Subject: Cordless tracked pool-cleaning robot, 30,000 a year

Hello,

We make pool equipment and want a cordless tracked robot for owners of private pools up to 12 x 10 m and 2.5 m deep. It should clean floor, walls and waterline by itself, and scrub as it goes. Many owners have no power socket near the pool, so it has to do 6 hours of floor cleaning on one charge and travel at 10 m/min or more.

It should move at least 15 m³ of water an hour at full power, hold back dirt down to 0.2 mm, and store at least 2.5 litres of it. The owner empties it without tools and without turning the robot over. When it is lifted out, the water should run off and the dirt stay in. It is lifted by one hand or by a pole hook; allow 160 N for that, water included.

It must fit on our store shelf, 550 long, 440 wide and 300 mm high, and weigh no more than 13.5 kg dry. It lives in chlorinated or salt water and in full sun. Protection is IP68. A test finger of 12 mm must not reach the pump's moving parts. It charges from our present charger: 29.4 V, 3 A, keyed two-pole M12 plug.

Our dealers change brushes, tracks and batteries with hand tools.

We have our own toolroom, injection presses, blow moulding, sheet-metal and machine shops, and an electronics and assembly line. Our regular suppliers cover castings, rubber, foam, extrusions, springs, sintered parts, motors, bearings and battery packs.

Please send us a design that we can tool up for.

Regards,
Head of Product, Pool Equipment

# The design

**Heavy enough to sink, light enough to climb**

The wall decides most of this robot. Its tracks need something to press them on, and they must carry whatever the robot weighs under water.

One sealed hull is the obvious start. At 286 mm wide, 143 high and about 400 long it displaces some 16 litres. Take out 3 for the dirt and it still lifts 13 kg, more than the 12 kg that I allow for the robot, so it floats. I therefore let the hull flood and seal only what must stay dry, above all the battery, control box, pump motor and two drive motors. Six closed-cell foam floats then trim it. About 2.9 litres at 0.05 g/cm³ lift 2.9 x 0.95 x 9.81 = 27 N, and I estimate that 5 to 6 N of weight remain. The heavy battery sits low and one float sits up under the lid, which should right the robot; a pool test has to show it.

For the pressing force I use the pump. It draws through the floor and throws the water out of the top, so the jet pushes the tracks against the surface. A rearward outlet gives no such force. At 15 m³/h through a 50 mm outlet (1,950 mm²) the water leaves at 2.1 m/s and pushes with 4.2 kg/s x 2.1 = 9 N. Holding 6 N then needs a friction coefficient of 0.67. If I leave the outlet at the duct's full 70 mm, the push halves and the tracks slip, so the duct narrows to 50.

**Where the big pieces go**

The dirt basket should lift straight up. A pump above it is out: 34 mm to the basket's underside, 160 of basket and 141 of pump make 335 against 300. So the pump stands behind the basket, over the battery, and its duct ends at 245. The control box lies in front of the basket, under the key panel.

The inlet is a slot of 150 x 28, through which 15 m³/h flows at 1 m/s. A collar leads into the basket's throat, where a silicone flap keeps the dirt in. The basket holds about 3.1 litres net, and its windows carry 180 µm mesh. Water leaves through the mesh into the tub and so reaches the pump. A rubber lip behind the slot holds dirt back, and flaps under the tail let the water out when the robot hangs by its nose.

The axial impeller has a 50 mm pitch. At 2,800 rpm that is 2.3 m/s over 3,240 mm², or 27 m³/h without slip, so the target asks for 55 % of it. The motor gives 95 W, or 0.32 N m.

**Drives inside the brushes**

Steering takes two motors. Laid across the tub, their sealed cups of 45 mm take that much from the basket's 126 mm and leave about 2 litres, under the 2.5 asked. The brush has to be there anyway and is hollow, so each motor lies inside its own half of the brush, on a shared support in the middle.

Each 36 mm gearmotor turns its brush at 78 rpm. Spur gears of module 1.5 with 12, 23 and 42 teeth reduce this by 3.5 to the front wheel, and the track takes the rear wheel along. The wheel turns at 22.3 rpm, which at the track's pitch radius of 81.25 mm is 11.4 m/min. With two meshes the brush turns the same way as the wheel. Its tips run at 0.35 m/s against 0.19 of travel, so they scrub at 0.16 m/s and throw dirt back to the slot.

On a wall, 6 N of weight and about 2 N of drag ask 0.33 N m of each front wheel; 3.8 is there at rated load. The rest is for the brush. The tracks slip long before 10 N m, the peak, so only a jam calls for it. The gear force is then 10 / 0.0315 = 317 N, and the idler's teeth see 317 / (12 x 1.5 x 0.33) = 53 MPa. Acetal stands about 65. The controller limits the current.

The wheel gear overhangs its bearings. With the pressure angle it pushes 338 N, 16.5 mm inside the inner bearing, on a span of 12: 338 x 28.5 / 12 = 800 N. The front wheels therefore run on stainless 6002 bearings. Their maker must confirm that load, as 316 can't be hardened by heat treatment. The idle rear ones have plastic rings and glass balls.

**Six hours**

The charger's 29.4 V means seven lithium cells in series. Four strings of 2.6 Ah cells give 25.2 V x 10.4 Ah = 262 Wh, or 6 hours at 43.7 W. Three strings stop at 4.5. Full pump power is for the walls; on the floor the pump runs slower.

**Materials and tools**

At 30,000 a year nearly every plastic piece is injection moulded, with 3 mm as the usual wall and mostly 0.55 to 1 degree of draft. Hull and side covers are ASA for the sun, and lid and rear cap tough black PC-ABS. Wheels, idlers and wheel gears are acetal, which runs wet, and the tracks TPU. Pump housing and brush supports are glass-filled. Axles and pinion shafts are turned from 316 for the salt. The four wheels are one shape. Chassis and body need two slides each, for the side screws and, on the chassis, the gear trays.

The lid's hinge leaf carries moulded pivots, which turn in the rear cap and are closed in by blades on the body, so there are no pins. Magnets hold the lid shut, and its float lies just over the basket's handle.

**Leads, sensors, assembly**

Two infrared sensors look ahead and two look down, electrodes feel the water, and a gyroscope keeps the heading. Eleven leads end in keyed M12 plugs on the control box's cover, so the box stays shut in service. The drive motors' leads are potted, and run through the hollow brush support. No lead crosses a moving joint.

The sealed units are built and leak-tested first. Chassis fittings follow, then brush drives from below, gears from the sides, battery, control box, floats and basket. The body comes with pump, panel and lid already on it. Wheels, tracks and covers close the sides. The brush sleeve is slit, and peels off in place. A track comes off after the wheel discs and side cover. The battery needs wheel discs, side covers and body off, then four screws from below.

**Against the brief**

- Size: met, about 495 x 395 x 265 mm over brush, wheel caps and lid stripe, against 550 x 440 x 300.
- Mass: not shown. The 12 kg are an allowance against 13.5; the pieces' masses have to be added up.
- Speed: met, 11.4 m/min against 10. One pass over 120 m² with 256 mm of brush takes about 40 minutes.
- Six hours: to be tested. The sum comes out at 6 if the mean draw stays at 43.7 W, with no reserve for an ageing pack. That reserve needs cells above 2.6 Ah or a slower pump.
- Flow, 15 m³/h: to be tested.
- Walls and waterline: to be tested. Grip is the tightest point, and every litre that rises out of the water adds 10 N. At 20 m³/h the jet gives 16 N, and friction of 0.38 is enough to hold 6 N, or 0.5 to climb against the drag. One litre in the air raises it to 1.0 even at rest, too much for wet tracks, so the jet must get stronger and the nose float, only about 0.35 litres, move back.
- Dirt of 0.2 mm: the mesh meets it, the robot as a whole misses it. Two 4 mm air vents in the basket's cover pass dirt, and the gaps of about 0.3 mm between chassis and body and behind the lid, and of about 1 mm where the brush support passes through the chassis, let in unfiltered water. They are there to let air out and to let the pieces go together, but they can't stay open: before release the vents need the basket's 180 µm mesh, and the gaps a soft rubber seal. How the air then leaves basket, deck and lid has to be worked out and tested, as wet mesh holds air back and 0.6 litres of it would cancel the 6 N that keep the robot down. The model doesn't have this mesh and seal yet.
- Dirt store: met, 3.1 litres against 2.5, emptied from above without tools.
- Water out, dirt in: to be tested.
- Lifting at 160 N: to be tested at the grip. The four body screws alone would bear 40 N each.
- IP68 at 2.5 m: to be tested. I size the cases for 3 m, where the battery's lid sinks by an estimated 0.7 mm of its 2.7 mm clearance. The pump motor's heat must pass a plastic cup, which the same test should cover.
- Test finger: met with the grille in place. Its gaps are at most 7.4 mm, those round the pump under 10, against the finger's 12. Its snaps alone would let go at a pull of about 30 N and lay the impeller open to a child's finger, so a screw through its hub locks it to the duct. Clearing the impeller takes a screwdriver.
- Charger: met for 29.4 V and 3 A, by a keyed two-pole M12 port under the lid, rated 30 V and 5 A. Its key has yet to be matched to your plug.
- Sun, chlorine and salt: most materials are chosen for them; long exposure is to be tested. PC-ABS weathers worse than ASA, and chlorine attacks acetal, so both need stabilised grades.
- Dealer service: met, with hand tools.
- Tooling: not ready until the open changes are drawn.

The idler's teeth have little margin at peak torque, and I estimate that the front axles tilt by 1 degree there. Both depend on the current limit, which must come down before release, as the idler's teeth are bent both ways.

design.py (build123d, millimetres) builds the pieces and their assembly, and ends with product, the parts list, where each made piece names the folder of its shop programs. Its other words: bodies: what moves as one, the first standing still; joins: how the copies of a body hold; joints: a tree, each at 0 in the pose drawn; stops: copies that meet at the end of a range; couples: gears, screws, belts and cables; rolls: how it runs on the floor; cables: drawn only; order: each copy with the way it comes from, and how far; show: about six seconds of the product at work; along: threaded on before the wire is fixed; limbs: a latch, tab or flap that bends as part of its piece; yearly: how many are made in a year; spec: the ratings, loads, sizes and flows of such a product; drives: what moves each axis. Part 1 of 3:

FILE: design.py
"""Cordless tracked pool robot. The nose points to -y, and +x is the robot's left."""

from functools import cache
from math import acos, atan2, copysign, cos, degrees, dist, hypot, pi, radians, sin, sqrt, tan

from build123d import *


WALL, DRAFT, LEAST = 3, 1, 0.55  # usual and least draft
COVE = WALL / 2  # in the corners between walls and floors
SIDES = (1, -1)  # left, right
# Thread-forming screws: pilot, clearance, boss
S29, S35, S42 = (2.3, 3.2, 6), (2.8, 3.9, 7.5), (3.4, 4.6, 9)
# Shoulder washers, through which screws clamp rubber: bore, shank, its length, flange
FLAP_WASHER, BACKFLOW_WASHER, LIP_WASHER = (3.1, 4.6, 1.3, 8), (3.1, 4.6, 1.8, 8), (3.7, 5.6, 2.6, 9)

# Axes
AXLE_Y, AXLE_Z = 155, 86
BRUSH_Y, BRUSH_Z = -212, 43
BRUSH_R = BRUSH_Z  # the fins end on the floor, level with the tracks, and sweep it
PUMP_Y = 120
HINGE_Y, HINGE_Z, LID_OPEN = 74, 253, 119.5  # under the rear cap's skin

# Body
BODY_X, BODY_Y, BODY_R, SPLIT_Z = 160, 151, 83, 83
DECK_Z, DECK_X, DECK_Y, DECK_FALL = 157, 144, 160, 14
TOWER_Z = 225
SEAM_Y, SEAM_LEAN, SEAM_GAP = 22, 20, 0.3  # the lid's rear edge, from the deck up
SHOULDER_X, SHOULDER_TAPER, SHOULDER_LEAN = 142, 0.19, 0.5
SHOULDER_Y, SHOULDER_Z, SHOULDER_R, SHOULDER_BLEND = 57, 30, 190, 10
GRIP_RINGS = [(166, 94, -203, -154), (148, 84, -202, -161), (133, 72, -200, -168), (121, 59, -198, -175), (114, 47, -195, -182)]  # z, half width, front, rear
GRIP_NOSE, GRIP_HEEL, GRIP_BLEND = 0.1, 0.8, 3  # front and rear corners, as shares of a ring's depth; the rim
BAR_X, BAR_Z = 44, 133  # half width and top of the opening under the front bar
EYE_X, EYE_Z, EYE_W, EYE_H, EYE_Y = 112, 119, 35, 22, -213  # sensor recesses
EYE_SCREW_Y, EYE_EAR_Z = -184, 132.5
PANEL = [(-110, -153, 6), (110, -153, 6), (121, -116, 1), (-121, -116, 1)]
PANEL_Y, TRAY_X, TRAY_W, TRAY_Z, TRAY_WELL_Z = -135, 92, 28, 146, 135
RAIL_VENTS = [(-90, 159.5), (90, 159.5)]  # y, z: they let the air out of the side rails
SIDE_SCREWS = [(-196, 122), (196, 122)]  # y, z
COVER_SCREWS = [(-58, 140), (8, 136), (56, 72)]  # y, z
PORT_AT, LATCH_AT = (-113, -34), (106, -66)
PORT_NECK, PORT_TOP = 8, 14  # over the deck: the end of the charging port's thread, and its mouth
CAP_SCREWS = [((s * x, y), TOWER_Z + rise) for x, y, rise in ((50.3, 84, 13), (85, 84, 0), (46, 158, 0)) for s in SIDES]  # place, foot of the cap's boss
TOWER_POSTS = [((0, 167), 250, 11.5), *((*place, 13.5) for place in CAP_SCREWS[:2])]  # place, top, diameter; the first takes the sprue

# Dome, rear cap, skirt and neck: egg-shaped rings (z, half width, front, rear, fullness) about EGG_Y
EGG_Y = 20
LID_RINGS = [(168, 123, -125, 215, 2.6), (195, 119, -112, 210, 2.6), (220, 112, -96, 195, 2.6), (245, 98, -75, 160, 2.6), (270, 80, -48, 105, 2.6)]
PLATEAU_RINGS = [(180, 92, -115, 110, 3), (270, 84, -112, 100, 3)]  # the lid's U-shaped centre panel: a crease along the sides, a step at the nose
CAP_RINGS = [(215, 110, -100, 191, 2.6), (229, 105, -94, 189, 2.6), (243, 97, -84, 184, 2.6), (257, 83, -69, 173, 2.6), (270, 60, -48, 153, 2.6)]
SKIRT_RINGS = [(154, 147, -116, 215, 3.4), (166, 136, -110, 205, 2.9), (181, 126, -107, 198, 2.6), (203, 114, -104, 192, 2.6), (234, 104, -100, 186, 2.6)]
NECK_RINGS = [(135, 131, -90, 211, 2.6), (165, 126, -90, 207, 2.6), (195, 113, -90, 196, 2.6), (230, 103, -90, 186, 2.6)]
LID_CROWN = [(-130, 184), (-108, 208), (-75, 235), (-25, 257), (35, 263.5), (90, 261)]  # y, z on the centre plane
LID_FALL, LID_FALL_X = (50, 36, 23, 7, 4, 7), 130  # by so much each of these points lies lower, so far to the side
CAP_CROWN = [(30, 260), (70, 262), (120, 262), (165, 258), (205, 252)]
CROWN_R, CROWN_BLEND = 600, 20  # of the rear cap: across; into its flanks
BRIM = [(-130, 175), (-40, 211), (70, 224)]  # the dome's lower edge
SKIRT_EDGE = [(142, 30), (140, -25), (134, -70), (122, -115)]
FIN_TOP = [(30, 264), (-40, 257), (-110, 229)]
FIN_REAR, FIN_NOSE, STRIPE_T, FIN_BLEND = 5.5, 10, 1.5, 2.5  # half widths of the stripe
FIN_HOLLOW = -102.6  # its hollow ends behind the skirt's edge, so that no water passes there
STRIPE_PEGS = (-20, -85)
SLOT_X, SLOT_FRONT, SLOT_REAR, SLOT_R, SLOT_Z = 48.6, 42, 72.7, 13, 247  # the slot on the crown, at its floor
LEAF_X, EAR_X, PIVOT_D, PIVOT_PLAY = 48.2, 51.8, 6, 0.2  # the slot's floor is the lid's hinge leaf, whose pivots turn in the cap's ears
SEAM_LIP = [(47, 56), (75, 55), (90, 50.5), (100, 45), (110, 42)]  # x, y: the lid stands over the cap, and a lip closes the step
LID_SCREWS = [(-93, -2), (93, -2), (-40, -89), (40, -89)]
SIDE_TAB_Z, NOSE_TAB_Z = 229, 209  # level with the skirt's top edge
LID_TAB_Z = (SIDE_TAB_Z, SIDE_TAB_Z, NOSE_TAB_Z, NOSE_TAB_Z)
SKIRT_TOP = [(-130, NOSE_TAB_Z), (-93, NOSE_TAB_Z), (-86, 205), (-79, 205), (-60, 212), (-38, 221), (-12, SIDE_TAB_Z), (70, SIDE_TAB_Z)]  # y, z: it meets the dome's inside all round
SKIRT_GAP, SHUT_OFF = 0.1, 4  # to the dome's inside; the lean of faces on which the halves of a mould shut
GRILLE_R, GRILLE_Z = 27, 261
DUCT_TOP, COLLAR_Z = 245, 248  # the grille stands on the duct and snaps under the cap's collar; about 30 N would pull it out, so a screw locks it to the duct
GRILLE_ARM, GRILLE_SLIT, GRILLE_LEAD, SPOKE_H, GRILLE_SEAT = 4.5, 2.2, 2.2, 4, 2.5  # the last lies under its screw's head

# Chassis
FLOOR_Z, TUB_X, BAFFLE_R = 14, 143, BRUSH_R + 5
HULL_GAP = 0.35  # between the chassis' walls and the body, where the pump would draw water past the filter
CHEEK_Y, CHEEK_R = -185, 48  # where it leaves the floor; its radius
INLET_Y, INLET_L, INLET_W, INLET_TOP = -42, 150, 28, 40
DEFLECTOR_Y, DEFLECTOR_SCREWS = -15, (-102, -34, 34, 102)
DRAIN_X, DRAIN_Y, STUD_Y, STUD_PITCH = 70, 180, 163, 30
SWITCH_AT, MAGNET_AT = (0, 16), (58, 14)
PROBE_AT, SCREW_SPAN = (78, -112), 34
FOOT_SCREWS = [(18, -149), (18, -137)]
PLUG_HOLE_Y, PLUG_HOLE_D = -141, 16.5  # for the drive motors' M12 plugs
TONGUE_Y, TONGUE_W, TONGUE_TOP = BRUSH_Y + 9, 10, 97  # of the brush supports, in the baffle
FRONT_RIBS = [(0, 70), (45, 62), (90, 62), (139, 52), (168, 70), (197.5, 80), (270, 70.5), (315, 99.5)]  # round the axles: way, length
FRONT_RINGS_R, IDLER_ROOM, RIB_TOP = (24, 37), 41, 155  # the wheel gear's rim runs between the rings, the idler through the outer one
REAR_RIBS, REAR_RING_R = [(0, 70), (90, 62), (135, 60), (180, 60), (225, 99.5), (270, 70.5), (315, 80.5)], 36  # the lower ones run into the rim

# Floats of closed-cell foam trim the robot to about 5 N under water, so that its jet holds it on a wall
FOAM_DENSITY = 0.05  # g/cm3
FLOAT_X, FLOAT_FRONT, FLOAT_REAR, FLOAT_Z = 110, -21, 144, 42
LID_FLOAT = (80, -84, 27, 198, 253)  # half width, front, rear, underside, top
NOSE_FLOAT_Y, SIDE_FLOAT_T = -167, 31.5
SIDE_FLOAT = [(-68, 40), (48, 40), (48, 80), (68, 80), (68, 157), (-4, 157), (-4, 141), (-20, 141), (-20, 157), (-50, 157), (-50, 132), (-68, 132)]  # y, z

# Wheels and tracks; z runs outward from the wheel's inner face
WHEEL_X, WHEEL_R, WHEEL_W, GROOVES, GROOVE_R = 163, 80, 26.5, 28, 75.5
WEB_Z, HUB_R, BEARING_Z, WHEEL_SEAT = 11, 19, (2, 14), 31.9  # for bearings 6002; it grips a steel ring in warm water too
DISC_FLOOR, DISC_RIM = 30.5, 34
STAR = [(28, -4), (67, -2.5), (67, 0.5), (53, 17)]  # one arm of the cap: valley, tip, knee
STAR_T, DISC_SCREW, STAR_HOOK = 4, (30, 9), (47, 7)
SOCKET_DEPTH, HOOK_REACH, BARB = 11, 10.9, 0.7  # snap hooks of caps and trims
TRACK_X, TRACK_W, TRACK_BAND, TRACK_RIB = 162, 33, 2.5, 3.5
TRACK_RIBS, TRACK_TEETH = 88, 62  # on the wheels, the teeth have the grooves' pitch of 18.23
TRACK_SHORT = 1.7  # drawn as moulded, so much short at each end: the wheels stretch it by 0.6 %, to about 13 N
COVER_X, COVER_T, TRIM_T, TRIM_BEVEL = 194.5, 2.5, 2.2, 1
COVER_SPRUE = (28, 120)  # y, z: a pocket in the trim clears its scar
TRIM_HOOKS = [(-80, 150, 1), (-12, 148, 1), (-30, 128, -1), (66, 55, 1)]  # y, z, side of the barb
AXLE_SEAT, AXLE_D, JOURNAL_D, JOURNAL_PLAY = 143, 20, 15, 0.01  # journal g6 for bearings 6002
AXLE_FOOT, AXLE_END, AXLE_HOLE = AXLE_SEAT - WHEEL_X, BEARING_Z[1] + 9.3, (16, 13)  # M6: drilled, tapped
EDGE, SHOULDER_FILLET = 0.5, 0.4  # on turned pieces

# Side gears: pinion on the brush axis, idler, wheel gear
MODULE, PINION_TEETH, IDLER_TEETH, WHEEL_TEETH, SHIFT, BACKLASH = 1.5, 12, 23, 42, 0.3, 0.2
GEAR_X, GEAR_W, GEAR_SCREW_R = 147, 12, 24
GEAR_COVER_X, GEAR_COVER_T, GEAR_COVER_SCREWS = 159.3, 2.4, [(-212, 68), (-158, 30)]

# Brush drive; z runs outward from the centre plane
FINS, SLEEVE_R, SLEEVE_FROM, SLEEVE_TO, CORE_END, CORE_D = 24, 33, 7, 135, 139, 54.6
FIN_ROOT, FIN_TIP = 1.5, 0.9  # 50 Shore A
KEY_START, SLIT_TURN = 7.5, 37.5  # the core's dovetails, and the slit at which the sleeve is peeled off
SUPPORT_T, SUPPORT_R, CUP_FROM, MOTOR_FACE = 5.5, 29, 14, 106
MOTOR_L, FRONT_CIRCLE, REAR_CIRCLE = 84, 28, 24  # the gear motor, with four M3 in each end
MOTOR_REAR, SPIGOT_R, WELL_FROM, WELL_D = MOTOR_FACE - MOTOR_L, 18.9, 12, 10  # the cup's seal, and the well in which the lead is potted
SHAFT_D, SHAFT_FLAT, ADAPTER_FROM, ADAPTER_TO, ADAPTER_AF = 8, 3, 116, 135, 14
ARM_END, FOOT_T = -146, 4
ROLLER_JOURNAL, ROLLER_SEAT = 40, 51.9  # for a bearing 6808
PINION_TIP, PINION_END, PINION_D, PINION_COLLAR = ADAPTER_TO - 9, GEAR_X + GEAR_W + 3, 7.98, 10.4  # it runs in a flanged bush and in the gear cover
PINION_JOURNAL = 7.9  # in the bush, whose bore closes as it is pressed into its moulded seat
PINION_STUB, PINION_FLAT = 7.8, 2.9  # its end floats in the adapter
PINION_SEAT, PINION_SEAT_X = 9.9, GEAR_X - 1.5  # for that bush, 8 x 10 to ISO 3547, in the chassis; the face under its flange

# Pump
GLAND_D, GLAND_PITCH = 12, 1.5  # glands M12 x 1.5, here and on the battery case
PUMP_FACE, PUMP_MOTOR_L, PUMP_CUP_Z, POST_R = 174, 58, 104, 44
PUMP_GLAND_X, PUMP_GLAND_Z, PUMP_CUP_TURN = -42, 113, 22.5  # the gland lies between two screws
DUCT_Z, DUCT_R, IMPELLER_Z, IMPELLER_R, BLADE_PITCH, BLADE_SWEEP = 200, 35, 203, 34, 50, 80

# Sealed cases and basket
PACK_Y, PACK_Z, CELL_PITCH, PACK_TOP = 103, 25, 18.6, 101  # the roof stands 2.7 over the protection board, and 3 m of water close that by 0.7
PACK_SCREWS = [(x, y) for x in range(-66, 67, 33) for y in (-50.5, 50.5)] + [(-78.5, 0), (78.5, 0)]
PACK_MOUNTS = [(x, y) for x in (-79, 79) for y in (-28, 28)]
PACK_GLAND, PACK_GLAND_Z = (54, -18), PACK_TOP + 6
BOX_Y, BOX_Z, BOX_TOP, BOX_L, BOX_W = -124, 42, 86, 226, 59.6
BOX_SCREWS = [(x, y) for x in (-104, -52, 0, 52, 104) for y in (-37.5, 37.5)] + [(-121, 0), (121, 0)]
BOX_MOUNTS = [(x, y) for x in (-50, 50) for y in (-14, 14)]
POWER_SOCKETS = {"battery": (96, 12), "pump": (-96, 12), "charge": (-60, 0), "switch": (70, 0)}
MOTOR_SOCKETS = {"left motor": (96, -12), "right motor": (-96, -12)}
SENSOR_SOCKETS = {"left eye": (34, -12), "right eye": (-34, -12), "left probe": (34, 12), "right probe": (-34, 12), "panel": (0, -12)}
SOCKETS, SOCKET_TOP = {**POWER_SOCKETS, **MOTOR_SOCKETS, **SENSOR_SOCKETS}, 12
NUT_FROM, NUT_TO, PLUG_TOP = 4.5, 16, 46.5  # over the cover: the nut of an M12 plug, and the end of a motor's straight one
POWER_PLUG, SENSOR_PLUG = (16, 12, 32.5, 34), (15, 11, 27, 30.5)  # angled M12 plugs: across nut and elbow, the tail's height and length
TAILS = {"battery": 90, "pump": 90, "charge": 120, "switch": 70, "left eye": -30, "right eye": 210, "left probe": 30, "right probe": 150, "panel": 90}  # from +x, as the sockets' keys are set
WATER_AT, LINK_X, KEYS_X, LAMP_HOLE = (0, 12), (55, 42), (-70, -42, -14, 14, 42, 70), 2.1
BOARD_T, DRIVER_Z, MAIN_Z = 1.6, 52, 63.6
DRIVER_SIZE, MAIN_SIZE, KEYS_SIZE = (216, 50), (96, 50), (170, 24)
STACK_SCREWS = [(x, y) for x in (-44, 44) for y in (-21, 21)]
END_SCREWS = [(-104, 0), (104, 0)]
BASKET_Z, BASKET_TOP, BASKET_DRAFT, THROAT_TOP = 34, 194, 1.5, 72
BASKET = [(-97, -84, 48), (97, -84, 48), (97, 42, 26), (-97, 42, 26)]  # at the top
MAGNET_TOP = BASKET_Z + 4
COVER_HOOK_Y, HANDLE_X, HANDLE_Y, HANDLE_W, HANDLE_T, HANDLE_TOP = -10, 48, -21, 18, 3.5, 227
CATCH_W, CATCH_RISE, CATCH_TAB, COVER_VENT_X = 28, 12, 14, 70
CATCH_LEG = [(0.6, -7.5), (-0.4, CATCH_RISE - 2)]  # its inner face: out from the basket's rim, up from its top
FLAP_SCREWS, FLAP_Y, FLAP_T, BACKFLOW_T, THROAT_BARS = (-55, 0, 55), INLET_Y + 21, 1.5, 2, (-25, 25)
GUIDE_LEAD, GUIDE_TOP = 8, 66


# ---------------------------------------------------------------- Shapes that many pieces use

def slope(angle):
    return tan(radians(angle))


def polar(r, angle):
    return r * cos(radians(angle)), r * sin(radians(angle))


def rect(x0, x1, y0, y1, r=0):
    return [(x0, y0, r), (x1, y0, r), (x1, y1, r), (x0, y1, r)]


def centred(length, width, r=0, at=(0, 0)):
    return rect(at[0] - length / 2, at[0] + length / 2, at[1] - width / 2, at[1] + width / 2, r)


def outline(corners, inset=0, z=0):
    """A closed line through corners (x, y, radius), drawn inset further in, at height z."""
    points = [Vector(c[0], c[1], z) for c in corners]
    hand = copysign(1, sum(a.cross(b).Z for a, b in zip(points, points[1:] + points[:1])))
    turns = []
    for k, p in enumerate(points):
        a, b = (p - points[k - 1]).normalized(), (points[(k + 1) % len(points)] - p).normalized()
        na, nb = (Vector(-v.Y, v.X) * hand for v in (a, b))
        p = p + (na + nb) * (inset / (1 + na.dot(nb)))
        r = corners[k][2] if len(corners[k]) > 2 else 0
        if r:
            r, half = max(r - inset * copysign(1, a.cross(b).Z * hand), 0.3), acos(a.dot(b)) / 2
            turns.append((p - a * r * tan(half), p + (b - a).normalized() * r * (1 / cos(half) - 1), p + b * r * tan(half)))
        else:
            turns.append((p,))
    edges = []
    for turn, following in zip(turns, turns[1:] + turns[:1]):
        edges += [Edge.make_three_point_arc(*turn)] if len(turn) == 3 else []
        edges.append(Edge.make_line(turn[-1], following[0]))
    return Wire(edges)


def prism(corners, z0, z1, draft=0, inset=0, on=Plane.XY):
    """The outline at z0, drawn to z1; it narrows by the draft on its way."""
    if not draft:
        return on * Solid.extrude(Face(outline(corners, inset, z0)), (0, 0, z1 - z0))
    return on * Solid.make_loft([outline(corners, inset, z0), outline(corners, inset + abs(z1 - z0) * slope(draft), z1)], ruled=True)


def block(x0, x1, y0, y1, z0, z1):
    return prism(rect(x0, x1, y0, y1), z0, z1)


def rod(at, z0, z1, d, draft=0, on=Plane.XY):
    """A round post from z0 to z1, d across at z1, thicker toward z0 by the draft."""
    plane, length = Plane((*at, z0), z_dir=(0, 0, z1 - z0)), abs(z1 - z0)
    return on * (Solid.make_cone(d / 2 + length * slope(draft), d / 2, length, plane) if draft else Solid.make_cylinder(d / 2, length, plane))


def pilot(at, mouth, floor, size, on=Plane.XY):
    """The cored hole for a thread-forming screw; it narrows from its mouth."""
    return rod(at, mouth, floor, size[0] + 0.1 - 2 * abs(floor - mouth) * slope(LEAST), LEAST, on)


def turned(profile, at=(0, 0), on=Plane.XY):
    """A profile (r, z, radius) turned about an upright axis."""
    return on * Pos(*at) * Solid.revolve(Plane.XZ * Face(outline(profile)), 360, Axis.Z)


def coved(shape, z, r=COVE):
    """The shape, with its edges at height z rounded."""
    return shape.fillet(r, shape.edges().filter_by(Plane.XY).filter_by_position(Axis.Z, z - 0.01, z + 0.01))


def around(count, shape, start=0, at=(0, 0)):
    return [Pos(*at) * Rot(0, 0, start + k * 360 / count) * shape for k in range(count)]


def spots(count, at, start=0):
    return [polar(hypot(*at), degrees(atan2(at[1], at[0])) + start + k * 360 / count) for k in range(count)]


def both_sides(shapes):
    return [copy for s in shapes for copy in (s, s.mirror(Plane.YZ))]


def hook(width, root):
    """A snap hook that hangs down from root; its barb points to +x, and has a back of 45 degrees, so that it can be prised out."""
    catch = root - HOOK_REACH
    shape = [(-1.8, root), (0, root), (0, catch), (BARB, catch - BARB), (BARB, catch - 1.1), (-0.4, catch - 3.4), (-1.5, catch - 3.4)]
    return prism(shape, -width / 2, width / 2, on=Plane.XZ) & prism(centred(8, width), root, catch - 3.5, DRAFT)


def shifted(line, by):
    """The points of an open line that runs toward +y, moved square to it, downward."""
    near = [(line[max(k - 1, 0)], line[min(k + 1, len(line) - 1)]) for k in range(len(line))]
    return [(y + by * (b[1] - a[1]) / dist(a, b), z - by * (b[0] - a[0]) / dist(a, b)) for (y, z), (a, b) in zip(line, near)]


def under(line, x=0, curve=Edge.make_spline):
    """The outline, across x, of all that lies under a curve of (y, z)."""
    points = [Vector(x, y, z) for y, z in line]
    corners = [points[-1], Vector(x, points[-1].Y, 100), Vector(x, points[0].Y, 100), points[0]]
    return Wire([curve(points), *(Edge.make_line(a, b) for a, b in zip(corners, corners[1:]))])


def under_arc(line, half=200):
    return Solid.extrude(Face(under(line, -half, lambda p: Edge.make_three_point_arc(*p))), (2 * half, 0, 0))


@cache
def egg(rings, inset, seam):
    """A smooth solid through egg-shaped rings, inset square to its surface; seam is -90 (front) or 90 (rear)."""
    wires = []
    for k, (z, *sizes, full) in enumerate(rings):
        a, b = rings[max(k - 1, 0)], rings[min(k + 1, len(rings) - 1)]
        half, front, rear = (v - way * inset * hypot(1, (b[i] - a[i]) / (b[0] - a[0])) for i, (v, way) in enumerate(zip(sizes, (1, -1, 1)), 1))
        points = []
        for step in range(24):
            u, v = polar(1, seam + 15 * step)
            n, length = (2.3, rear - EGG_Y) if v > 0 else (full, EGG_Y - front)
            r = (abs(u) ** n + abs(v) ** n) ** (-1 / n)
            points.append(Vector(half * r * u, EGG_Y + length * r * v, z))
        wires.append(Wire([Edge.make_spline(points, periodic=True, parameters=list(range(25)))]))
    return Solid.make_loft(wires)


def crown(line, falls, reach, inset):
    """All that lies under a crown line, whose points fall away to both sides."""
    side = [(y, z - fall) for (y, z), fall in zip(line, falls)]
    return Solid.make_loft([under(shifted(points, inset), x) for points, x in ((side, -reach), (line, 0), (side, reach))])


def seam_y(z):
    return SEAM_Y + (z - DECK_Z) * slope(SEAM_LEAN)


def behind_seam(gap=0):
    return prism([(seam_y(100) + gap, 100), (300, 100), (300, 300), (seam_y(300) + gap, 300)], -200, 200, on=Plane.YZ)


# ---------------------------------------------------------------- Body

def side_x(z):
    return BODY_X - (z - SPLIT_Z) * slope(DRAFT)


def between_sides(inset):
    return prism([(s * (side_x(z) - inset), z) for s, z in ((-1, -10), (1, -10), (1, 200), (-1, 200))], -260, 260, on=Plane.XZ)


def seat_x(z):
    """The spot face for a side screw at height z."""
    return round(side_x(z + 9) - 0.1, 1)


def shoulder_blend(inset):
    """The cove in which the shoulder's left flank runs out into the deck."""
    lean = SHOULDER_LEAN / hypot(1, SHOULDER_TAPER)
    foot = Plane((SHOULDER_X, SEAM_Y, DECK_Z), x_dir=(1, SHOULDER_TAPER, 0), z_dir=(SHOULDER_TAPER, -1, 0))
    return prism([(-20 * lean, 20), (0, 0, SHOULDER_BLEND), (8, 0), (8, -8), (-20, -8), (-20, 20)], 20, -200, inset=inset, on=foot) & behind_seam(SEAM_GAP)


def deck_hollow(inset):
    """The deck lies between two raised side rails, and falls away at the nose."""
    line = [(-DECK_Y - 70, DECK_Z - 70 * slope(DECK_FALL)), (-DECK_Y, DECK_Z, 40), (240, DECK_Z), (240, 200), (-DECK_Y - 70, 200)]
    rails = prism(rect(-DECK_X + 20, DECK_X - 20, -203, 230, 22), DECK_Z - 20, DECK_Z + 11, -45, -inset * sqrt(2))
    return (prism(line, -170, 170, inset=-inset, on=Plane.YZ) & rails).cut(*both_sides([shoulder_blend(inset)]))


def tower(inset):
    """A faceted shoulder that falls to the rear, and the neck under the rear cap."""
    lean = inset * sqrt(1 + SHOULDER_TAPER**2 + SHOULDER_LEAN**2)
    flank = lambda y, z: SHOULDER_X - SHOULDER_TAPER * (y - SEAM_Y) - SHOULDER_LEAN * (z - DECK_Z) - lean
    with BuildPart() as part:
        add(Solid.make_loft([outline([(-flank(0, z), 0), (flank(0, z), 0), (flank(260, z), 260), (-flank(260, z), 260)], 0, z) for z in (128, 230)], ruled=True))
        add(rod((SHOULDER_Y, SHOULDER_Z), -170, 170, 2 * (SHOULDER_R - inset), on=Plane.YZ), mode=Mode.INTERSECT)
        fillet([e for e in part.edges() if e.geom_type != GeomType.LINE], 7 - inset)
        add(egg(tuple(NECK_RINGS), inset, -90))
        add(block(-200, 200, SEAM_Y - 20 * (inset < WALL), 260, 100, TOWER_Z - inset), mode=Mode.INTERSECT)
        if inset < WALL:
            add(behind_seam(SEAM_GAP), mode=Mode.INTERSECT)
    return part.part if inset < WALL else coved(part.part, TOWER_Z - inset)


def grip(inset):
    """The recess for the hand and the hook, behind the front bar."""
    wires = []
    for k, (z, half, front, rear) in enumerate(GRIP_RINGS):
        sink = inset * k / (len(GRIP_RINGS) - 1)
        nose, heel = (rear - front) * GRIP_NOSE, (rear - front) * GRIP_HEEL
        wires.append(outline([(-half, front, nose), (half, front, nose), (half, rear, heel), (-half, rear, heel)], -inset, z - sink))
    return Solid.make_loft(wires)


@cache
def hull(inset):
    with BuildPart() as part:
        with BuildSketch(Plane.YZ), Locations((0, SPLIT_Z)):
            SlotCenterToCenter(2 * BODY_Y, 2 * (BODY_R - inset))
        extrude(amount=BODY_X + 10, both=True)
        add(between_sides(inset), mode=Mode.INTERSECT)
        fillet([e for e in part.edges() if abs(e.center().X) > TUB_X], 4 - inset)
        tray = prism(centred(2 * TRAY_X, TRAY_W, 4, (0, PANEL_Y)), DECK_Z + 1, TRAY_Z - inset, DRAFT, -inset)
        add([deck_hollow(inset), coved(tray, TRAY_Z - inset, COVE + inset)], mode=Mode.SUBTRACT)
        add(grip(inset), mode=Mode.SUBTRACT)
        if not inset:
            fillet(part.edges(Select.NEW), GRIP_BLEND)
        add(tower(inset))
    return part.part


def under_bar():
    """The grip's front wall is open here: hook and fingers reach 20 under the bar, up to the nose's skin.."""
    z, _, front, _ = GRIP_RINGS[-1]
    return prism(rect(-BAR_X, BAR_X, front - 14, front), z - WALL - 1, BAR_Z, SHUT_OFF)


def eye_outline(side=1):
    return centred(EYE_W, EYE_H, 4, (side * EYE_X, EYE_Z))


def guide_posts():
    return [(x, PUMP_Y + y) for x, y in spots(4, (POST_R, 0), 45)]


def pivot_rest():
    """The left blade, which closes the cap's ear under the lid's pivot, and the web that ties it to its post.."""
    (x, y), post = CAP_SCREWS[0]
    return [prism(centred(2.6, PIVOT_D - 0.4, 0, (x, HINGE_Y)), HINGE_Z - PIVOT_D / 2 - PIVOT_PLAY, TOWER_Z - 1, -LEAST), prism(rect(x - 1, x + 1, HINGE_Y, y - 5), post - 1, TOWER_Z - 1, -LEAST)]


def axle_notches():
    return both_sides([prism([(y - 37, SPLIT_Z - 5), (y + 37, SPLIT_Z - 5), (y + 35, AXLE_Z + 35, 30), (y - 35, AXLE_Z + 35, 30)], 150, BODY_X + 4, on=Plane.YZ) for y in (-AXLE_Y, AXLE_Y)])


def body_slide_cuts():
    """Spot faces and holes of the side screws, and the rail's vents, left side."""
    upper = [(y, z) for y, z in SIDE_SCREWS + COVER_SCREWS if z > SPLIT_Z]
    seats = [cut for y, z in upper for cut in (rod((y, z), seat_x(z), BODY_X + 5, 17, on=Plane.YZ), rod((y, z), BODY_X - 8, BODY_X + 5, S42[1], on=Plane.YZ))]
    return seats + [rod(at, BODY_X - 5.5, BODY_X + 5, 4, on=Plane.YZ) for at in RAIL_VENTS]


@cache
def make_body():
    plate = TOWER_Z - WALL
    with BuildPart() as part:
        add(hull(0))
        add(hull(WALL), mode=Mode.SUBTRACT)
        add(block(-200, 200, -260, 260, -10, SPLIT_Z), mode=Mode.SUBTRACT)
        # Bosses for the sensor cases and the latch magnets
        add(both_sides([rod((EYE_X, EYE_SCREW_Y), 149.5, EYE_EAR_Z, S35[2], DRAFT), rod(LATCH_AT, DECK_Z - 1, DECK_Z - 5.5, 14.5, DRAFT)]))
        add(both_sides([pilot((EYE_X, EYE_SCREW_Y), EYE_EAR_Z, 148, S35), rod(LATCH_AT, DECK_Z - 3, DECK_Z, 10.1)]), mode=Mode.SUBTRACT)
        # Two ribs carry the front bar
        add([rib & hull(WALL / 2) for rib in both_sides([prism(rect(BAR_X, BAR_X + 3, -232, GRIP_RINGS[-1][2] + 2), 144, GRIP_RINGS[-1][0] - WALL, LEAST)])])
        add(under_bar(), mode=Mode.SUBTRACT)
        # The well in which the panel's lead is potted
        add(rod((0, PANEL_Y), TRAY_Z - 1, TRAY_WELL_Z, 12.5, DRAFT))
        # Under the rear cap: two blades that carry the lid's pivots, and hollow posts
        add(both_sides(pivot_rest()))
        for at, top, d in TOWER_POSTS:
            add(rod(at, plate + 1, top, d, DRAFT))
            add(rod(at, plate, top - WALL, d - 5.5, DRAFT), mode=Mode.SUBTRACT)
        # Opening for the basket and its catches
        add([prism([(-102, -88, 50), (102, -88, 50), (102, SEAM_Y + 5), (-102, SEAM_Y + 5)], DECK_Z - 5, DECK_Z + 1),
             prism(centred(214, CATCH_W + 2, 1.5, (0, COVER_HOOK_Y)), DECK_Z - 5, DECK_Z + 1)], mode=Mode.SUBTRACT)
        # Sensor openings, and notches for the axles and their gears
        add([prism(eye_outline(s), 205, 240, on=Plane.XZ) for s in SIDES], mode=Mode.SUBTRACT)
        add(axle_notches(), mode=Mode.SUBTRACT)
        add(both_sides(body_slide_cuts()), mode=Mode.SUBTRACT)
        # Holes: duct, flow guide, rear cap, charging port, panel lead
        add([rod((0, PUMP_Y), plate - 1, TOWER_Z + 1, 77), *(rod(at, plate - 1, TOWER_Z + 1, S35[1]) for at in guide_posts()), *(rod(at, top - WALL, top, S35[1]) for at, top in CAP_SCREWS),
             rod(PORT_AT, DECK_Z - 5, DECK_Z + 1, 12.3), rod((0, PANEL_Y), TRAY_WELL_Z, TRAY_Z + 1, 8)], mode=Mode.SUBTRACT)
    return part.part


@cache
def make_panel_face():
    with BuildPart() as part:
        add([prism(PANEL, DECK_Z, DECK_Z + 2, DRAFT), prism(PANEL, DECK_Z + 2, DECK_Z + WALL, 30, 2 * slope(DRAFT))])
        # A lip locates it in the tray
        lip = centred(2 * TRAY_X - 0.6, TRAY_W - 0.6, 3.7, (0, PANEL_Y))
        add(prism(lip, DECK_Z, DECK_Z - 2.5, DRAFT) - prism(lip, DECK_Z, DECK_Z - 2.5, -DRAFT, 1.3))
    return part.part


@cache
def make_sensor_case():
    """Built about the middle of its recess; y as on the robot."""
    mouth, pocket, ear = centred(EYE_W - 0.4, EYE_H - 0.4, 3.8), centred(EYE_W + 2, EYE_H + 2, 3), EYE_EAR_Z - EYE_Z
    with BuildPart() as part:
        add(prism(mouth, -EYE_Y, 234, 0.6, on=Plane.XZ))
        add(rod((-BODY_Y, SPLIT_Z - EYE_Z), -30, 30, 2 * BODY_R, on=Plane.YZ), mode=Mode.INTERSECT)
        add(prism(pocket, -EYE_Y, -EYE_Y - 18, DRAFT, on=Plane.XZ))
        add(prism(rect(-6, 6, ear - 3.6, ear + 0.2), -EYE_Y, -EYE_SCREW_Y - 6, 0.5, on=Plane.XZ))
        add(prism(centred(1.4, 4.4, 0, (16, 0)), -EYE_Y - 2, -EYE_Y - 18, -DRAFT, on=Plane.XZ), mode=Mode.SUBTRACT)  # clears the scar of the window's gate
        add([prism(centred(29.5, 16.5, 2), -EYE_Y - 2, 234, -1.5, on=Plane.XZ), prism(centred(32, 19, 1), -EYE_Y - 2, -EYE_Y - 18, -DRAFT, on=Plane.XZ),
             prism([(-1.95, EYE_SCREW_Y - 2, 1.9), (1.95, EYE_SCREW_Y - 2, 1.9), (2.2, EYE_SCREW_Y + 7), (-2.2, EYE_SCREW_Y + 7)], ear - 5, ear + 1)], mode=Mode.SUBTRACT)
    return part.part


@cache
def make_sensor_window():
    with BuildPart() as part:
        add(prism(centred(31.7, 18.7, 1), 0, 2, DRAFT))
    return part.part


# ---------------------------------------------------------------- Lid and rear cap

@cache
def dome(inset):
    with BuildPart() as part:
        add([egg(tuple(LID_RINGS), inset, 90), egg(tuple(PLATEAU_RINGS), inset, 90)])
        add(crown(LID_CROWN, LID_FALL, LID_FALL_X, inset), mode=Mode.INTERSECT)
    return part.part


@cache
def cap_dome(inset):
    with BuildPart() as part:
        add(egg(tuple(CAP_RINGS), inset, -90))
        add(crown(CAP_CROWN, [140**2 / (2 * CROWN_R)] * len(CAP_CROWN), 140, inset), mode=Mode.INTERSECT)
        if not inset:
            fillet(part.edges().filter_by(lambda e: (e @ 0.5).Z > CAP_RINGS[0][0] + 1).sort_by(SortBy.LENGTH)[-1], CROWN_BLEND)
    return part.part


def below_brim(rise=0):
    return under_arc([(y, z + rise) for y, z in BRIM])


def fin_plan():
    return [(-FIN_NOSE, FIN_TOP[2][0] + 1, 6), (FIN_NOSE, FIN_TOP[2][0] + 1, 6), (FIN_REAR, FIN_TOP[0][0] - 1, 4), (-FIN_REAR, FIN_TOP[0][0] - 1, 4)]


def fin_top(rise):
    """All that lies under the fin's top, raised by rise."""
    arc = Edge.make_three_point_arc(*((0, y, z) for y, z in FIN_TOP))
    return rod((arc.arc_center.Y, arc.arc_center.Z + rise), -60, 60, 2 * arc.radius, on=Plane.YZ)


def fin_flanks(inset):
    return prism(fin_plan(), 270, 190, -2, inset + 1.1)


def fin(inset):
    """The raised spine that carries the stripe."""
    return fin_flanks(inset) & fin_top(-inset * 1.05)


def hinge_slot(floor=SLOT_Z):
    """The slot on the crown, down to floor; the hinge's leaf swings up through it."""
    corners = [(-SLOT_X, SLOT_FRONT, SLOT_R), (SLOT_X, SLOT_FRONT, SLOT_R), (SLOT_X, SLOT_REAR, 1.2), (-SLOT_X, SLOT_REAR, 1.2)]
    return prism(corners, floor, 268, -3, (SLOT_Z - floor) * slope(3))


def across_hinge(profile, x):
    """A profile (behind the hinge's axis, over it, radius), x to each side."""
    return prism([(HINGE_Y + y, HINGE_Z + z, *r) for y, z, *r in profile], -x, x, on=Plane.YZ)


def leaf_floor(x):
    """The slot's floor runs on under the cap's lip, and turns up to the axis.."""
    r, floor = PIVOT_D / 2, SLOT_Z - HINGE_Z
    return across_hinge([(-25, floor), (-r - 0.3, floor, 1), (-r, 0), (0.2, 0), (0, floor - WALL), (-25, floor - WALL)], x)


def hinge_leaf():
    """Floor, bead and pivots, on ribs.."""
    r, floor = PIVOT_D / 2, SLOT_Z - HINGE_Z - WALL
    bead = turned([(0, -EAR_X - 0.7), (r, -EAR_X - 0.2), (r, EAR_X + 0.2), (0, EAR_X + 0.7)], (HINGE_Y, HINGE_Z), Plane.YZ)
    rib = across_hinge([(-26, floor + 1), (-1, floor + 1), (-1, -1), (r - 0.7, -1), (r - 1, floor - 4, 3), (-18, floor - 4), (-26, floor - 0.5)], LEAF_X)
    ribs = [rib & prism(centred(2.2, 200, 0, (x, 0)), HINGE_Z, SLOT_Z - 10, LEAST) for x in range(-45, 46, 15)]
    return [leaf_floor(EAR_X) & prism(centred(2 * LEAF_X, 400), HINGE_Z, SLOT_Z - WALL, LEAST), bead, *ribs]


def leaf_room():
    """In the rear cap: the room in which the bead turns, a groove for the scar of its gate, and a notch in each ear, which opens the way the cap comes on.."""
    r, low = PIVOT_D / 2 + PIVOT_PLAY, SLOT_Z - HINGE_Z - WALL - 1
    lip, knee = Vector(*polar(r, 180 - LID_OPEN - 2)), Vector(*polar(r, 180 - SEAM_LEAN))
    ahead = lip + Vector(*polar(6, 270 - LID_OPEN - 2))
    wings = across_hinge([(0, 0), (lip.X, lip.Y), (ahead.X, ahead.Y), (ahead.X, low), (r + 0.2, low), (r, 0)], SLOT_X - 0.1)
    notch = across_hinge([(0, 0), (knee.X, knee.Y), (knee.X + (low - knee.Y) * slope(SEAM_LEAN), low), (r + 0.2, low), (r, 0)], EAR_X + 1)
    return [rod((HINGE_Y, HINGE_Z), -EAR_X - 1, EAR_X + 1, 2 * r, on=Plane.YZ), wings, notch, prism(rect(-9, 9, HINGE_Y, HINGE_Y + r + 0.8), HINGE_Z + low, HINGE_Z + 1.5, DRAFT)]


@cache
def make_lid():
    nose = FIN_TOP[2][0]
    with BuildPart() as part:
        add(dome(0))
        add(fin_flanks(0) - below_brim(8))
        fillet(part.edges(Select.NEW), FIN_BLEND)
        add(block(-20, 20, nose - 5, FIN_TOP[0][0] + 5, TOWER_Z, 280) - fin_top(0), mode=Mode.SUBTRACT)
        add([dome(WALL), fin(WALL) & prism(rect(-20, 20, FIN_HOLLOW, 0), 195, 270, DRAFT)], mode=Mode.SUBTRACT)
        # The slot's walls, and the lip along the seam
        lip = prism([*SEAM_LIP, (SEAM_LIP[-1][0], HINGE_Y), (SEAM_LIP[0][0], HINGE_Y)], 268, TOWER_Z, LEAST) - under_skirt_top(0.5)
        add([shape & dome(WALL / 2) for shape in (prism(rect(-EAR_X - 0.6, EAR_X + 0.6, SLOT_FRONT - 3.8, 100, SLOT_R + 3.8), 268, SLOT_Z - WALL, 2), *(side - cap_dome(WALL) for side in both_sides([lip])))])
        add([below_brim(), behind_seam(), hinge_slot()], mode=Mode.SUBTRACT)
        add(hinge_leaf())
        # Bosses for the skirt
        add([rod(at, z + 28, z, S29[2], 0.5) & dome(WALL / 2) for at, z in zip(LID_SCREWS, LID_TAB_Z)])
        add([pilot(at, z, z + 28, S29) & dome(WALL - 0.4) for at, z in zip(LID_SCREWS, LID_TAB_Z)], mode=Mode.SUBTRACT)
        # A notch in the fin's nose, under the stripe, and a hole and a slot for the stripe's pegs
        add([prism(centred(12, 8, 1, (0, nose)), 211.5, 240, -DRAFT), rod((0, STRIPE_PEGS[0]), 225, 270, 3.1), prism(centred(3.2, 4.4, 1.4, (0, STRIPE_PEGS[1])), 225, 270)], mode=Mode.SUBTRACT)
    return part.part


@cache
def make_stripe():
    with BuildPart() as part:
        add(prism(fin_plan(), 266, 220, -0.6) & fin_top(STRIPE_T))
        add(fin_top(0), mode=Mode.SUBTRACT)
        add([rod((0, y), 220, 270, 3) & (fin_top(1) - fin_top(-2.8)) for y in STRIPE_PEGS])
    return part.part


def skirt_plan(z0, z1):
    right = [Vector(x, y, z0) for x, y in SKIRT_EDGE]
    left = [Vector(-p.X, p.Y, z0) for p in right]
    rear = [right[0], Vector(right[0].X, 100, z0), Vector(left[0].X, 100, z0), left[0]]
    edges = [Edge.make_spline(right), Edge.make_spline(left), Edge.make_line(right[-1], left[-1]), *(Edge.make_line(a, b) for a, b in zip(rear, rear[1:]))]
    return Solid.extrude(Face(Wire(edges)), (0, 0, z1 - z0))


def skirt_flare(inset):
    return egg(tuple(SKIRT_RINGS), inset, 90)


def under_skirt_top(rise=0):
    return prism([*((y, z + rise) for y, z in SKIRT_TOP), (SKIRT_TOP[-1][0], 100), (SKIRT_TOP[0][0], 100)], -200, 200, on=Plane.YZ)


def skirt_tabs():
    turns = (180, 0, -90, -90)
    return [Pos(*at) * Rot(0, 0, turn) * prism([(-4, -4.5, 4), (20, -6), (20, 6), (-4, 4.5, 4)], z, z - 2.5, DRAFT) for at, z, turn in zip(LID_SCREWS, LID_TAB_Z, turns)]


@cache
def make_lid_skirt():
    with BuildPart() as part:
        add(skirt_flare(0))
        add(block(-150, 150, -130, 60, DECK_Z, DECK_Z + WALL))
        add(skirt_plan(DECK_Z, 240), mode=Mode.INTERSECT)
        add([skirt_flare(WALL), behind_seam()], mode=Mode.SUBTRACT)
        # Its top edge runs up inside the dome
        add(under_skirt_top(), mode=Mode.INTERSECT)
        add(block(-160, 160, -129, 69, 165, 240) - below_brim(-0.3) - dome(WALL + SKIRT_GAP), mode=Mode.SUBTRACT)
        # Tabs for the dome's screws, and tubes for the latch magnets
        add([tab & skirt_flare(WALL / 2) & dome(WALL + 0.6) for tab in skirt_tabs()])
        add(both_sides([rod(LATCH_AT, 190, DECK_Z, 14, 0.5) & skirt_flare(WALL / 2)]))
        add([*(rod(at, z - 4, z + 1, S29[1]) for at, z in zip(LID_SCREWS, LID_TAB_Z)),
             *both_sides([rod(LATCH_AT, DECK_Z, DECK_Z + 3, 10.1), rod(LATCH_AT, DECK_Z, 190, 8, LEAST) & skirt_flare(WALL + 0.3)])], mode=Mode.SUBTRACT)
    return part.part


@cache
def make_rear_cap():
    (x, y), _ = CAP_SCREWS[0]
    rear, low = HINGE_Y + PIVOT_D / 2 + WALL, SLOT_Z - WALL
    with BuildPart() as part:
        add(cap_dome(0))
        add(cap_dome(WALL), mode=Mode.SUBTRACT)
        # Screw bosses, the grille's collar, and the hinge's box, which ribs tie to both
        inside = [*(rod(at, 264, foot, S35[2], 0.5) for at, foot in CAP_SCREWS), rod((0, PUMP_Y), 264, COLLAR_Z, 2 * GRILLE_R + 5, DRAFT),
                  prism(rect(-EAR_X - 0.2, EAR_X + 0.2, SLOT_FRONT, rear + 0.2), 264, low, LEAST), *both_sides([prism(rect(x - 1.2, x + 1.2, rear - 1, y), 264, low + 1, LEAST)]),
                  *(prism(rect(at - 1.1, at + 1.1, rear - 1, PUMP_Y - 24.5), 264, COLLAR_Z, LEAST) for at in (-12, 12))]
        add([shape & cap_dome(WALL / 2) for shape in inside])
        add(behind_seam(SEAM_GAP) & block(-200, 200, 0, 260, TOWER_Z, 280), mode=Mode.INTERSECT)
        add([*(pilot(at, foot, 264, S35) & cap_dome(WALL - 0.4) for at, foot in CAP_SCREWS), rod((0, PUMP_Y), DUCT_TOP, 263, 2 * GRILLE_R, 0.6)], mode=Mode.SUBTRACT)
        add([hinge_slot(low - 1), *leaf_room()], mode=Mode.SUBTRACT)
    return part.part


def grille_slits():
    """They free three arms in the grille's ring.."""
    slits = [prism(centred(8, GRILLE_SLIT, 0, (GRILLE_R, s * (GRILLE_ARM + GRILLE_SLIT) / 2)), 0, GRILLE_Z - DUCT_TOP - SPOKE_H, 3) for s in SIDES]
    return [copy for slit in slits for copy in around(3, slit, 90)]


@cache
def make_grille():
    high, catch, r = GRILLE_Z - DUCT_TOP, COLLAR_Z - DUCT_TOP, GRILLE_R - 0.1
    low = high - SPOKE_H
    with BuildPart() as part:
        add(turned([(25.2, 0), (r - 0.5, 0), (r, GRILLE_LEAD), (r - 0.16, high), (25.15, high), (25, low)]))
        add([turned([(at - 0.9, low), (at + 0.9, low), (at + 0.8, high), (at - 0.8, high)]) for at in (9, 17)])
        add(around(8, prism(rect(2, 25.8, -0.9, 0.9), low, high, DRAFT)))
        # The hub stands on the duct's boss, and has a well for the screw
        add(turned([(0, 0), (4.35, 0), (4.6, low), (4.5, high), (0, high)]))
        # Barbs with a back of 45 degrees
        barb = turned([(26, 0), (r - 0.3, 0), (r + 0.75, GRILLE_LEAD), (r + 0.75, catch - 0.55), (r - 0.2, catch + 0.4), (26, catch + 0.4)]) & block(0, 40, -GRILLE_ARM / 2 - 0.3, GRILLE_ARM / 2 + 0.3, 0, high)
        add(around(3, barb, 90))
        well = turned([(0, 0), (S29[1] / 2, 0), (S29[1] / 2, GRILLE_SEAT), (3.1, GRILLE_SEAT), (3.25, high), (0, high)])
        add([*grille_slits(), well], mode=Mode.SUBTRACT)
    return part.part


def handle_room():
    """Under the lid's float."""
    return prism(rect(-HANDLE_X - 6, HANDLE_X + 6, HANDLE_Y - HANDLE_W / 2 - 6, LID_FLOAT[2] + 2.5, 2.5), LID_FLOAT[3], HANDLE_TOP + 0.5, SHUT_OFF)


@cache
def make_lid_float():
    """Closed-cell foam: it rights the robot, and keeps the basket down by its handle.."""
    x, front, rear, z, top = LID_FLOAT
    with BuildPart() as part:
        add(prism([(-x, front, 50), (x, front, 50), (x, rear, 6), (-x, rear, 6)], z, top, DRAFT))
        add(dome(WALL), mode=Mode.INTERSECT)
        add(handle_room(), mode=Mode.SUBTRACT)
    return part.part


# ---------------------------------------------------------------- Chassis

def idler_at():
    """Where the idler meshes with both pinion and wheel gear, below the line between them."""
    a, b = (MODULE * ((teeth + IDLER_TEETH) / 2 + SHIFT) for teeth in (PINION_TEETH, WHEEL_TEETH))
    span = dist((BRUSH_Y, BRUSH_Z), (-AXLE_Y, AXLE_Z))
    y, z = polar(a, degrees(atan2(AXLE_Z - BRUSH_Z, -AXLE_Y - BRUSH_Y) - acos((a * a + span * span - b * b) / (2 * a * span))))
    return BRUSH_Y + y, BRUSH_Z + z


def belly(inset, x):
    """The lower outline, across x: the cheek round the brush's end, the floor and the tail."""
    nose, tail, floor = -BODY_Y - BODY_R + inset, BODY_Y + BODY_R - inset, FLOOR_Z + inset
    at = lambda y, z: Vector(x, y, z)
    heel = at(BODY_Y + sqrt((BODY_R - inset) ** 2 - (SPLIT_Z - floor) ** 2), floor)
    cheek, (y, z) = [at(CHEEK_Y, FLOOR_Z + CHEEK_R) + Vector(0, *polar(CHEEK_R - inset, angle)) for angle in (182.5, 225, 270)], polar(BODY_R - inset, -30)
    return [Edge.make_line(at(nose, SPLIT_Z), cheek[0]), Edge.make_three_point_arc(*cheek), Edge.make_line(cheek[2], heel),
            Edge.make_three_point_arc(heel, at(BODY_Y + y, SPLIT_Z + z), at(tail, SPLIT_Z))]


def belly_wire(inset, x, top=SPLIT_Z):
    edges = belly(inset, x)
    a, b = edges[-1] @ 1, edges[0] @ 0
    corners = [a, b] if top == SPLIT_Z else [a, Vector(x, a.Y, top), Vector(x, b.Y, top), b]
    return Wire(edges + [Edge.make_line(p, q) for p, q in zip(corners, corners[1:])])


def over_brush(r, below):
    """All that lies under the baffle at radius r, across the whole width."""
    at = lambda y, z: Vector(-150, y, z)
    corners = [at(BRUSH_Y + r, BRUSH_Z), at(BRUSH_Y + r + (BRUSH_Z - below) * slope(3), below), at(BRUSH_Y - r, below), at(BRUSH_Y - r, BRUSH_Z)]
    arc = Edge.make_three_point_arc(corners[-1], at(BRUSH_Y, BRUSH_Z + r), corners[0])
    return Solid.extrude(Face(Wire([arc, *(Edge.make_line(p, q) for p, q in zip(corners, corners[1:]))])), (300, 0, 0))


def brush_bay(inset):
    return over_brush(BAFFLE_R + inset, -20) & prism(centred(2 * (TUB_X - 2.3), 600), -20, 100, LEAST)


def tub_room(inset):
    """The room inside the chassis, open to the top."""
    with BuildPart() as part:
        add(Solid.extrude(Face(belly_wire(inset, -150)), (300, 0, 0)))
        add(block(-150, 150, -260, 260, SPLIT_Z, 200))
        add(over_brush(BAFFLE_R + inset, -20), mode=Mode.SUBTRACT)
        add(prism(centred(2 * (TUB_X - 2), 600), 200, 0, LEAST), mode=Mode.INTERSECT)
        fillet([e for e in part.edges() if abs(e.center().X) > FLOAT_X and e.bounding_box().min.Z < SPLIT_Z - 1], COVE)
    return part.part


def inlet(grow):
    return centred(INLET_L + 2 * grow, INLET_W + 2 * grow, 8 + grow, (0, INLET_Y))

def chassis_posts():
    """Hollow posts under the battery and the control box: place, top."""
    return [((x, PACK_Y + y), PACK_Z - 4) for x, y in PACK_MOUNTS] + [((x, BOX_Y + y), BOX_Z - 10) for x, y in BOX_MOUNTS]


def eared_units():
    """Screw places of the main switch and the floor probes."""
    return [(x, y + way * SCREW_SPAN / 2) for x, y in (SWITCH_AT, PROBE_AT, (-PROBE_AT[0], PROBE_AT[1])) for way in (-1, 1)]


def drain_screws():
    return [(s * DRAIN_X + k * STUD_PITCH, STUD_Y) for s in SIDES for k in (-1, 0, 1)]


def foot_screws():
    return [(s * x, y) for s in SIDES for x, y in FOOT_SCREWS]


def basket_guides():
    """Ribs that lead the basket onto the inlet's collar. Turned round, it stands on the two at its large corners.."""
    taper, (x, front, r), rear = (BASKET_TOP - BASKET_Z) * slope(BASKET_DRAFT), BASKET[1], BASKET[2][1]
    floor, knee, back = FLOOR_Z + WALL - 1, INLET_TOP + 4, GUIDE_LEAD + 1.6
    rib = prism([(0, floor), (0.7, knee), (GUIDE_LEAD, GUIDE_TOP), (back - 0.6, GUIDE_TOP), (back, floor)], -2, 2, on=Plane.XZ) & prism(centred(40, 3), floor, GUIDE_TOP, LEAST)
    places = [Pos(x - r, front + r) * Rot(0, 0, -45) * Pos(r - taper, 0), Pos(x - taper, 4), Pos(33, rear - taper) * Rot(0, 0, 90)]
    return both_sides([place * rib for place in places])


def tongue_socket(wall=0):
    """In the baffle's crown, for the tongues of both brush supports.."""
    return prism(centred(2 * WALL + 0.4, TONGUE_W + 0.4, 0, (0, TONGUE_Y)), BRUSH_Z + BAFFLE_R - 3, TONGUE_TOP + 0.5 + wall, LEAST, -wall)


def side_features():
    """What the left slide forms on the chassis wall: what stands on it, and what is cut in.."""
    on, wall, brush = Plane.YZ, TUB_X - 1, (BRUSH_Y, BRUSH_Z)
    axles, upper = [(y, AXLE_Z) for y in (-AXLE_Y, AXLE_Y)], [at for at in SIDE_SCREWS + COVER_SCREWS if at[1] > SPLIT_Z]
    tray = Solid.make_loft([belly_wire(3.1, TUB_X, 100), belly_wire(2.7, BODY_X + 1, 100)], ruled=True)
    rim = Solid.extrude(Face(belly_wire(0, wall)), (BODY_X - wall, 0, 0)) - tray.fillet(COVE, tray.faces().sort_by(Axis.X)[0].edges().sort_by(Axis.Z)[:-1])
    added = [rim, *(rod(at, wall, BODY_X, AXLE_D + 6, DRAFT, on) for at in axles), *(rod(at, wall, BODY_X, S42[2], DRAFT, on) & between_sides(WALL + 0.02) for at in upper),
             rod(COVER_SCREWS[2], wall, BODY_X, S42[2], DRAFT, on), *(rod(at, wall, GEAR_COVER_X, S35[2], DRAFT, on) for at in GEAR_COVER_SCREWS),
             rod(brush, wall, PINION_SEAT_X, 16, DRAFT, on), rod(idler_at(), wall, GEAR_X - 0.3, 11, DRAFT, on)]
    front, rear = ([Pos(*at) * Rot(0, 0, turn) * prism(rect(11.5, length, -1.25, 1.25), wall, RIB_TOP, DRAFT) for turn, length in fan] for at, fan in zip(axles, (FRONT_RIBS, REAR_RIBS)))
    hoop = lambda r, at, top=RIB_TOP: turned([(r - 1.2, wall), (r + 1.2, wall), (r + 1, top), (r - 1, top)], at)
    # The front ribs and their outer ring are low where the gears run
    (inner, outer), low = FRONT_RINGS_R, GEAR_X - 1
    gear_room = turned([(inner, low), (outer, low), (outer + 0.3, BODY_X), (inner - 0.3, BODY_X)], axles[0])
    ribs = [*(rib - gear_room for rib in front), hoop(inner, axles[0]), hoop(outer, axles[0]) - rod(idler_at(), BODY_X, low, IDLER_ROOM, DRAFT), *rear, hoop(REAR_RING_R, axles[1], RIB_TOP - 1)]
    ribs += [prism(rect(-108, 108, z - 1.1, z + 1.1), wall, 150, DRAFT) for z in (45, 105)]
    cuts = [*(rod(at, BODY_X, AXLE_SEAT, AXLE_D + 0.25, on=on) for at in axles), *(rod(at, 135, TUB_X, 6.4, on=on) for at in axles),
            *(pilot(at, BODY_X, TUB_X - 1, S42, on) for at in SIDE_SCREWS + COVER_SCREWS), *(pilot(at, BODY_X, TUB_X - 0.5, S35, on) for at in GEAR_COVER_SCREWS),
            rod(brush, 135, GEAR_X, PINION_SEAT, on=on), rod(brush, PINION_SEAT_X, PINION_SEAT_X - EDGE, PINION_SEAT, 30, on), rod(idler_at(), TUB_X - 1, GEAR_X, 6, on=on)]
    return added + [on * rib for rib in ribs], cuts


@cache
def make_chassis():
    floor, inner = FLOOR_Z + WALL - 1, BODY_R - WALL - HULL_GAP
    with BuildPart() as part:
        add(Solid.extrude(Face(belly_wire(0, -TUB_X)), (2 * TUB_X, 0, 0)))
        # The side walls run up inside the body, and follow its deck
        with BuildSketch(Plane.YZ):
            with Locations((0, SPLIT_Z)):
                SlotCenterToCenter(2 * BODY_Y, 2 * inner)
            Polygon((-240, SPLIT_Z), (240, SPLIT_Z), (240, DECK_Z), (-240, DECK_Z), align=None, mode=Mode.INTERSECT)
        extrude(amount=TUB_X, both=True)
        add([tub_room(WALL), deck_hollow(WALL + HULL_GAP)], mode=Mode.SUBTRACT)
        add(tongue_socket(2.5))
        add([brush_bay(0), tongue_socket()], mode=Mode.SUBTRACT)
        added, cuts = side_features()
        add(both_sides(added))
        # On the floor: inlet collar with its lead-in, the basket's guides, posts, bosses and the ribs round the floats
        add([prism(inlet(3.6), floor, BASKET_Z, DRAFT), prism(inlet(1.6), floor, INLET_TOP - 2, DRAFT), prism(inlet(1.6), INLET_TOP - 2, INLET_TOP, 20, (INLET_TOP - 2 - floor) * slope(DRAFT)), *basket_guides(),
             *(rod(at, floor, top, 13.5, DRAFT) for at, top in chassis_posts()), *both_sides([rod(MAGNET_AT, floor, BASKET_Z, 14, DRAFT)]),
             *(rod(at, floor, 24, S29[2], DRAFT) for at in eared_units() + drain_screws()),
             *(rod(at, floor, 27, S35[2], DRAFT) for at in foot_screws() + [(x, DEFLECTOR_Y) for x in DEFLECTOR_SCREWS])])
        ribs = [prism(rect(FLOAT_X - 4, TUB_X - 1, y - 1.3, y + 1.3), floor, 70, LEAST) for y in (FLOAT_FRONT - 1.6, FLOAT_REAR + 1.6)]
        for y in (FLOAT_FRONT + 35, FLOAT_REAR - 35):
            ribs.append(prism(rect(FLOAT_X - 8, TUB_X - 1, y - 1.3, y + 1.3), floor, 70, LEAST) - prism(rect(FLOAT_X - 0.2, 150, y - 9, y + 9), FLOAT_Z, 71, -DRAFT))
        add(both_sides(ribs))
        add(both_sides(cuts), mode=Mode.SUBTRACT)
        add([prism(inlet(0), FLOOR_Z, INLET_TOP, DRAFT), *both_sides([rod(MAGNET_AT, BASKET_Z, FLOOR_Z + 2.5, 8, DRAFT), rod(MAGNET_AT, BASKET_Z - 3, BASKET_Z, 10.1), rod(PROBE_AT, FLOOR_Z, floor + 2, 10.4)]),
             *(cut for at, top in chassis_posts() for cut in (rod(at, FLOOR_Z, top - 3, 8, DRAFT), rod(at, top - 4, top, S35[1]))),
             *(pilot(at, 24, FLOOR_Z + 2, S29) for at in eared_units()), *(pilot(at, FLOOR_Z, 22.5, S29) for at in drain_screws()),
             *(pilot(at, FLOOR_Z, 25, S35) for at in foot_screws() + [(x, DEFLECTOR_Y) for x in DEFLECTOR_SCREWS]),
             *(prism(centred(22, 14, 3, (x, DRAIN_Y)), FLOOR_Z, floor + 1) for x, _ in drain_screws()), arm_slot()], mode=Mode.SUBTRACT)
    return part.part


def arm_slot():
    """The brush supports come up through the floor and the baffle here, and are located by it. Their plugs go first, through its round end, which their feet then cover."""
    slot = prism(rect(-SUPPORT_T - 0.35, SUPPORT_T + 0.35, BRUSH_Y + BAFFLE_R - 3, ARM_END + 0.4), FLOOR_Z, BRUSH_Z + 0.5, LEAST)
    return slot + rod((0, PLUG_HOLE_Y), FLOOR_Z, FLOOR_Z + WALL + 1, PLUG_HOLE_D, DRAFT)


@cache
def make_drain_flap():
    """Suction holds it shut."""
    with BuildPart() as part:
        with BuildSketch():
            with Locations((0, 12)):
                RectangleRounded(2 * STUD_PITCH + 32, 36, 4)
            with GridLocations(STUD_PITCH, 0, 3, 1):
                Circle(FLAP_WASHER[1] / 2, mode=Mode.SUBTRACT)
        extrude(amount=FLAP_T)
    return part.part


@cache
def make_deflector():
    """A rubber lip behind the inlet.."""
    with BuildPart() as part:
        with BuildSketch(Plane.YZ):
            Polygon((-8, 0), (-8, -3), (-7.2, -11), (-5.8, -11), (-5, -3), (6, -3), (6, 0), align=None)
        extrude(amount=120, both=True)
        with Locations(*((x, 0) for x in DEFLECTOR_SCREWS)):
            Hole(LIP_WASHER[1] / 2)
    return part.part


@cache
def make_float():
    """Closed-cell foam."""
    with BuildPart() as part:
        add(prism(centred(FLOAT_REAR - FLOAT_FRONT, DECK_Z - WALL - 0.3 - FLOAT_Z, 4), 0, TUB_X - 4 - FLOAT_X, DRAFT))
    return part.part


@cache
def make_nose_float():
    """Closed-cell foam."""
    half, top = TUB_X - 3.2 - COVE, GRIP_RINGS[-1][0] - WALL + 0.3
    with BuildPart() as part:
        add(prism(rect(-half, half, -BODY_Y - BODY_R, NOSE_FLOAT_Y, 3), SPLIT_Z - 3, top, DRAFT))
        add(rod((-BODY_Y, SPLIT_Z), -TUB_X, TUB_X, 2 * (BODY_R - WALL), on=Plane.YZ), mode=Mode.INTERSECT)
        add([over_brush(BAFFLE_R + WALL, 0), tongue_socket(WALL), *both_sides([prism(rect(EYE_X - EYE_W / 2 - 2, TUB_X, -240, -160), EYE_Z - EYE_H / 2 - 2, top, -DRAFT)])], mode=Mode.SUBTRACT)
    return part.part
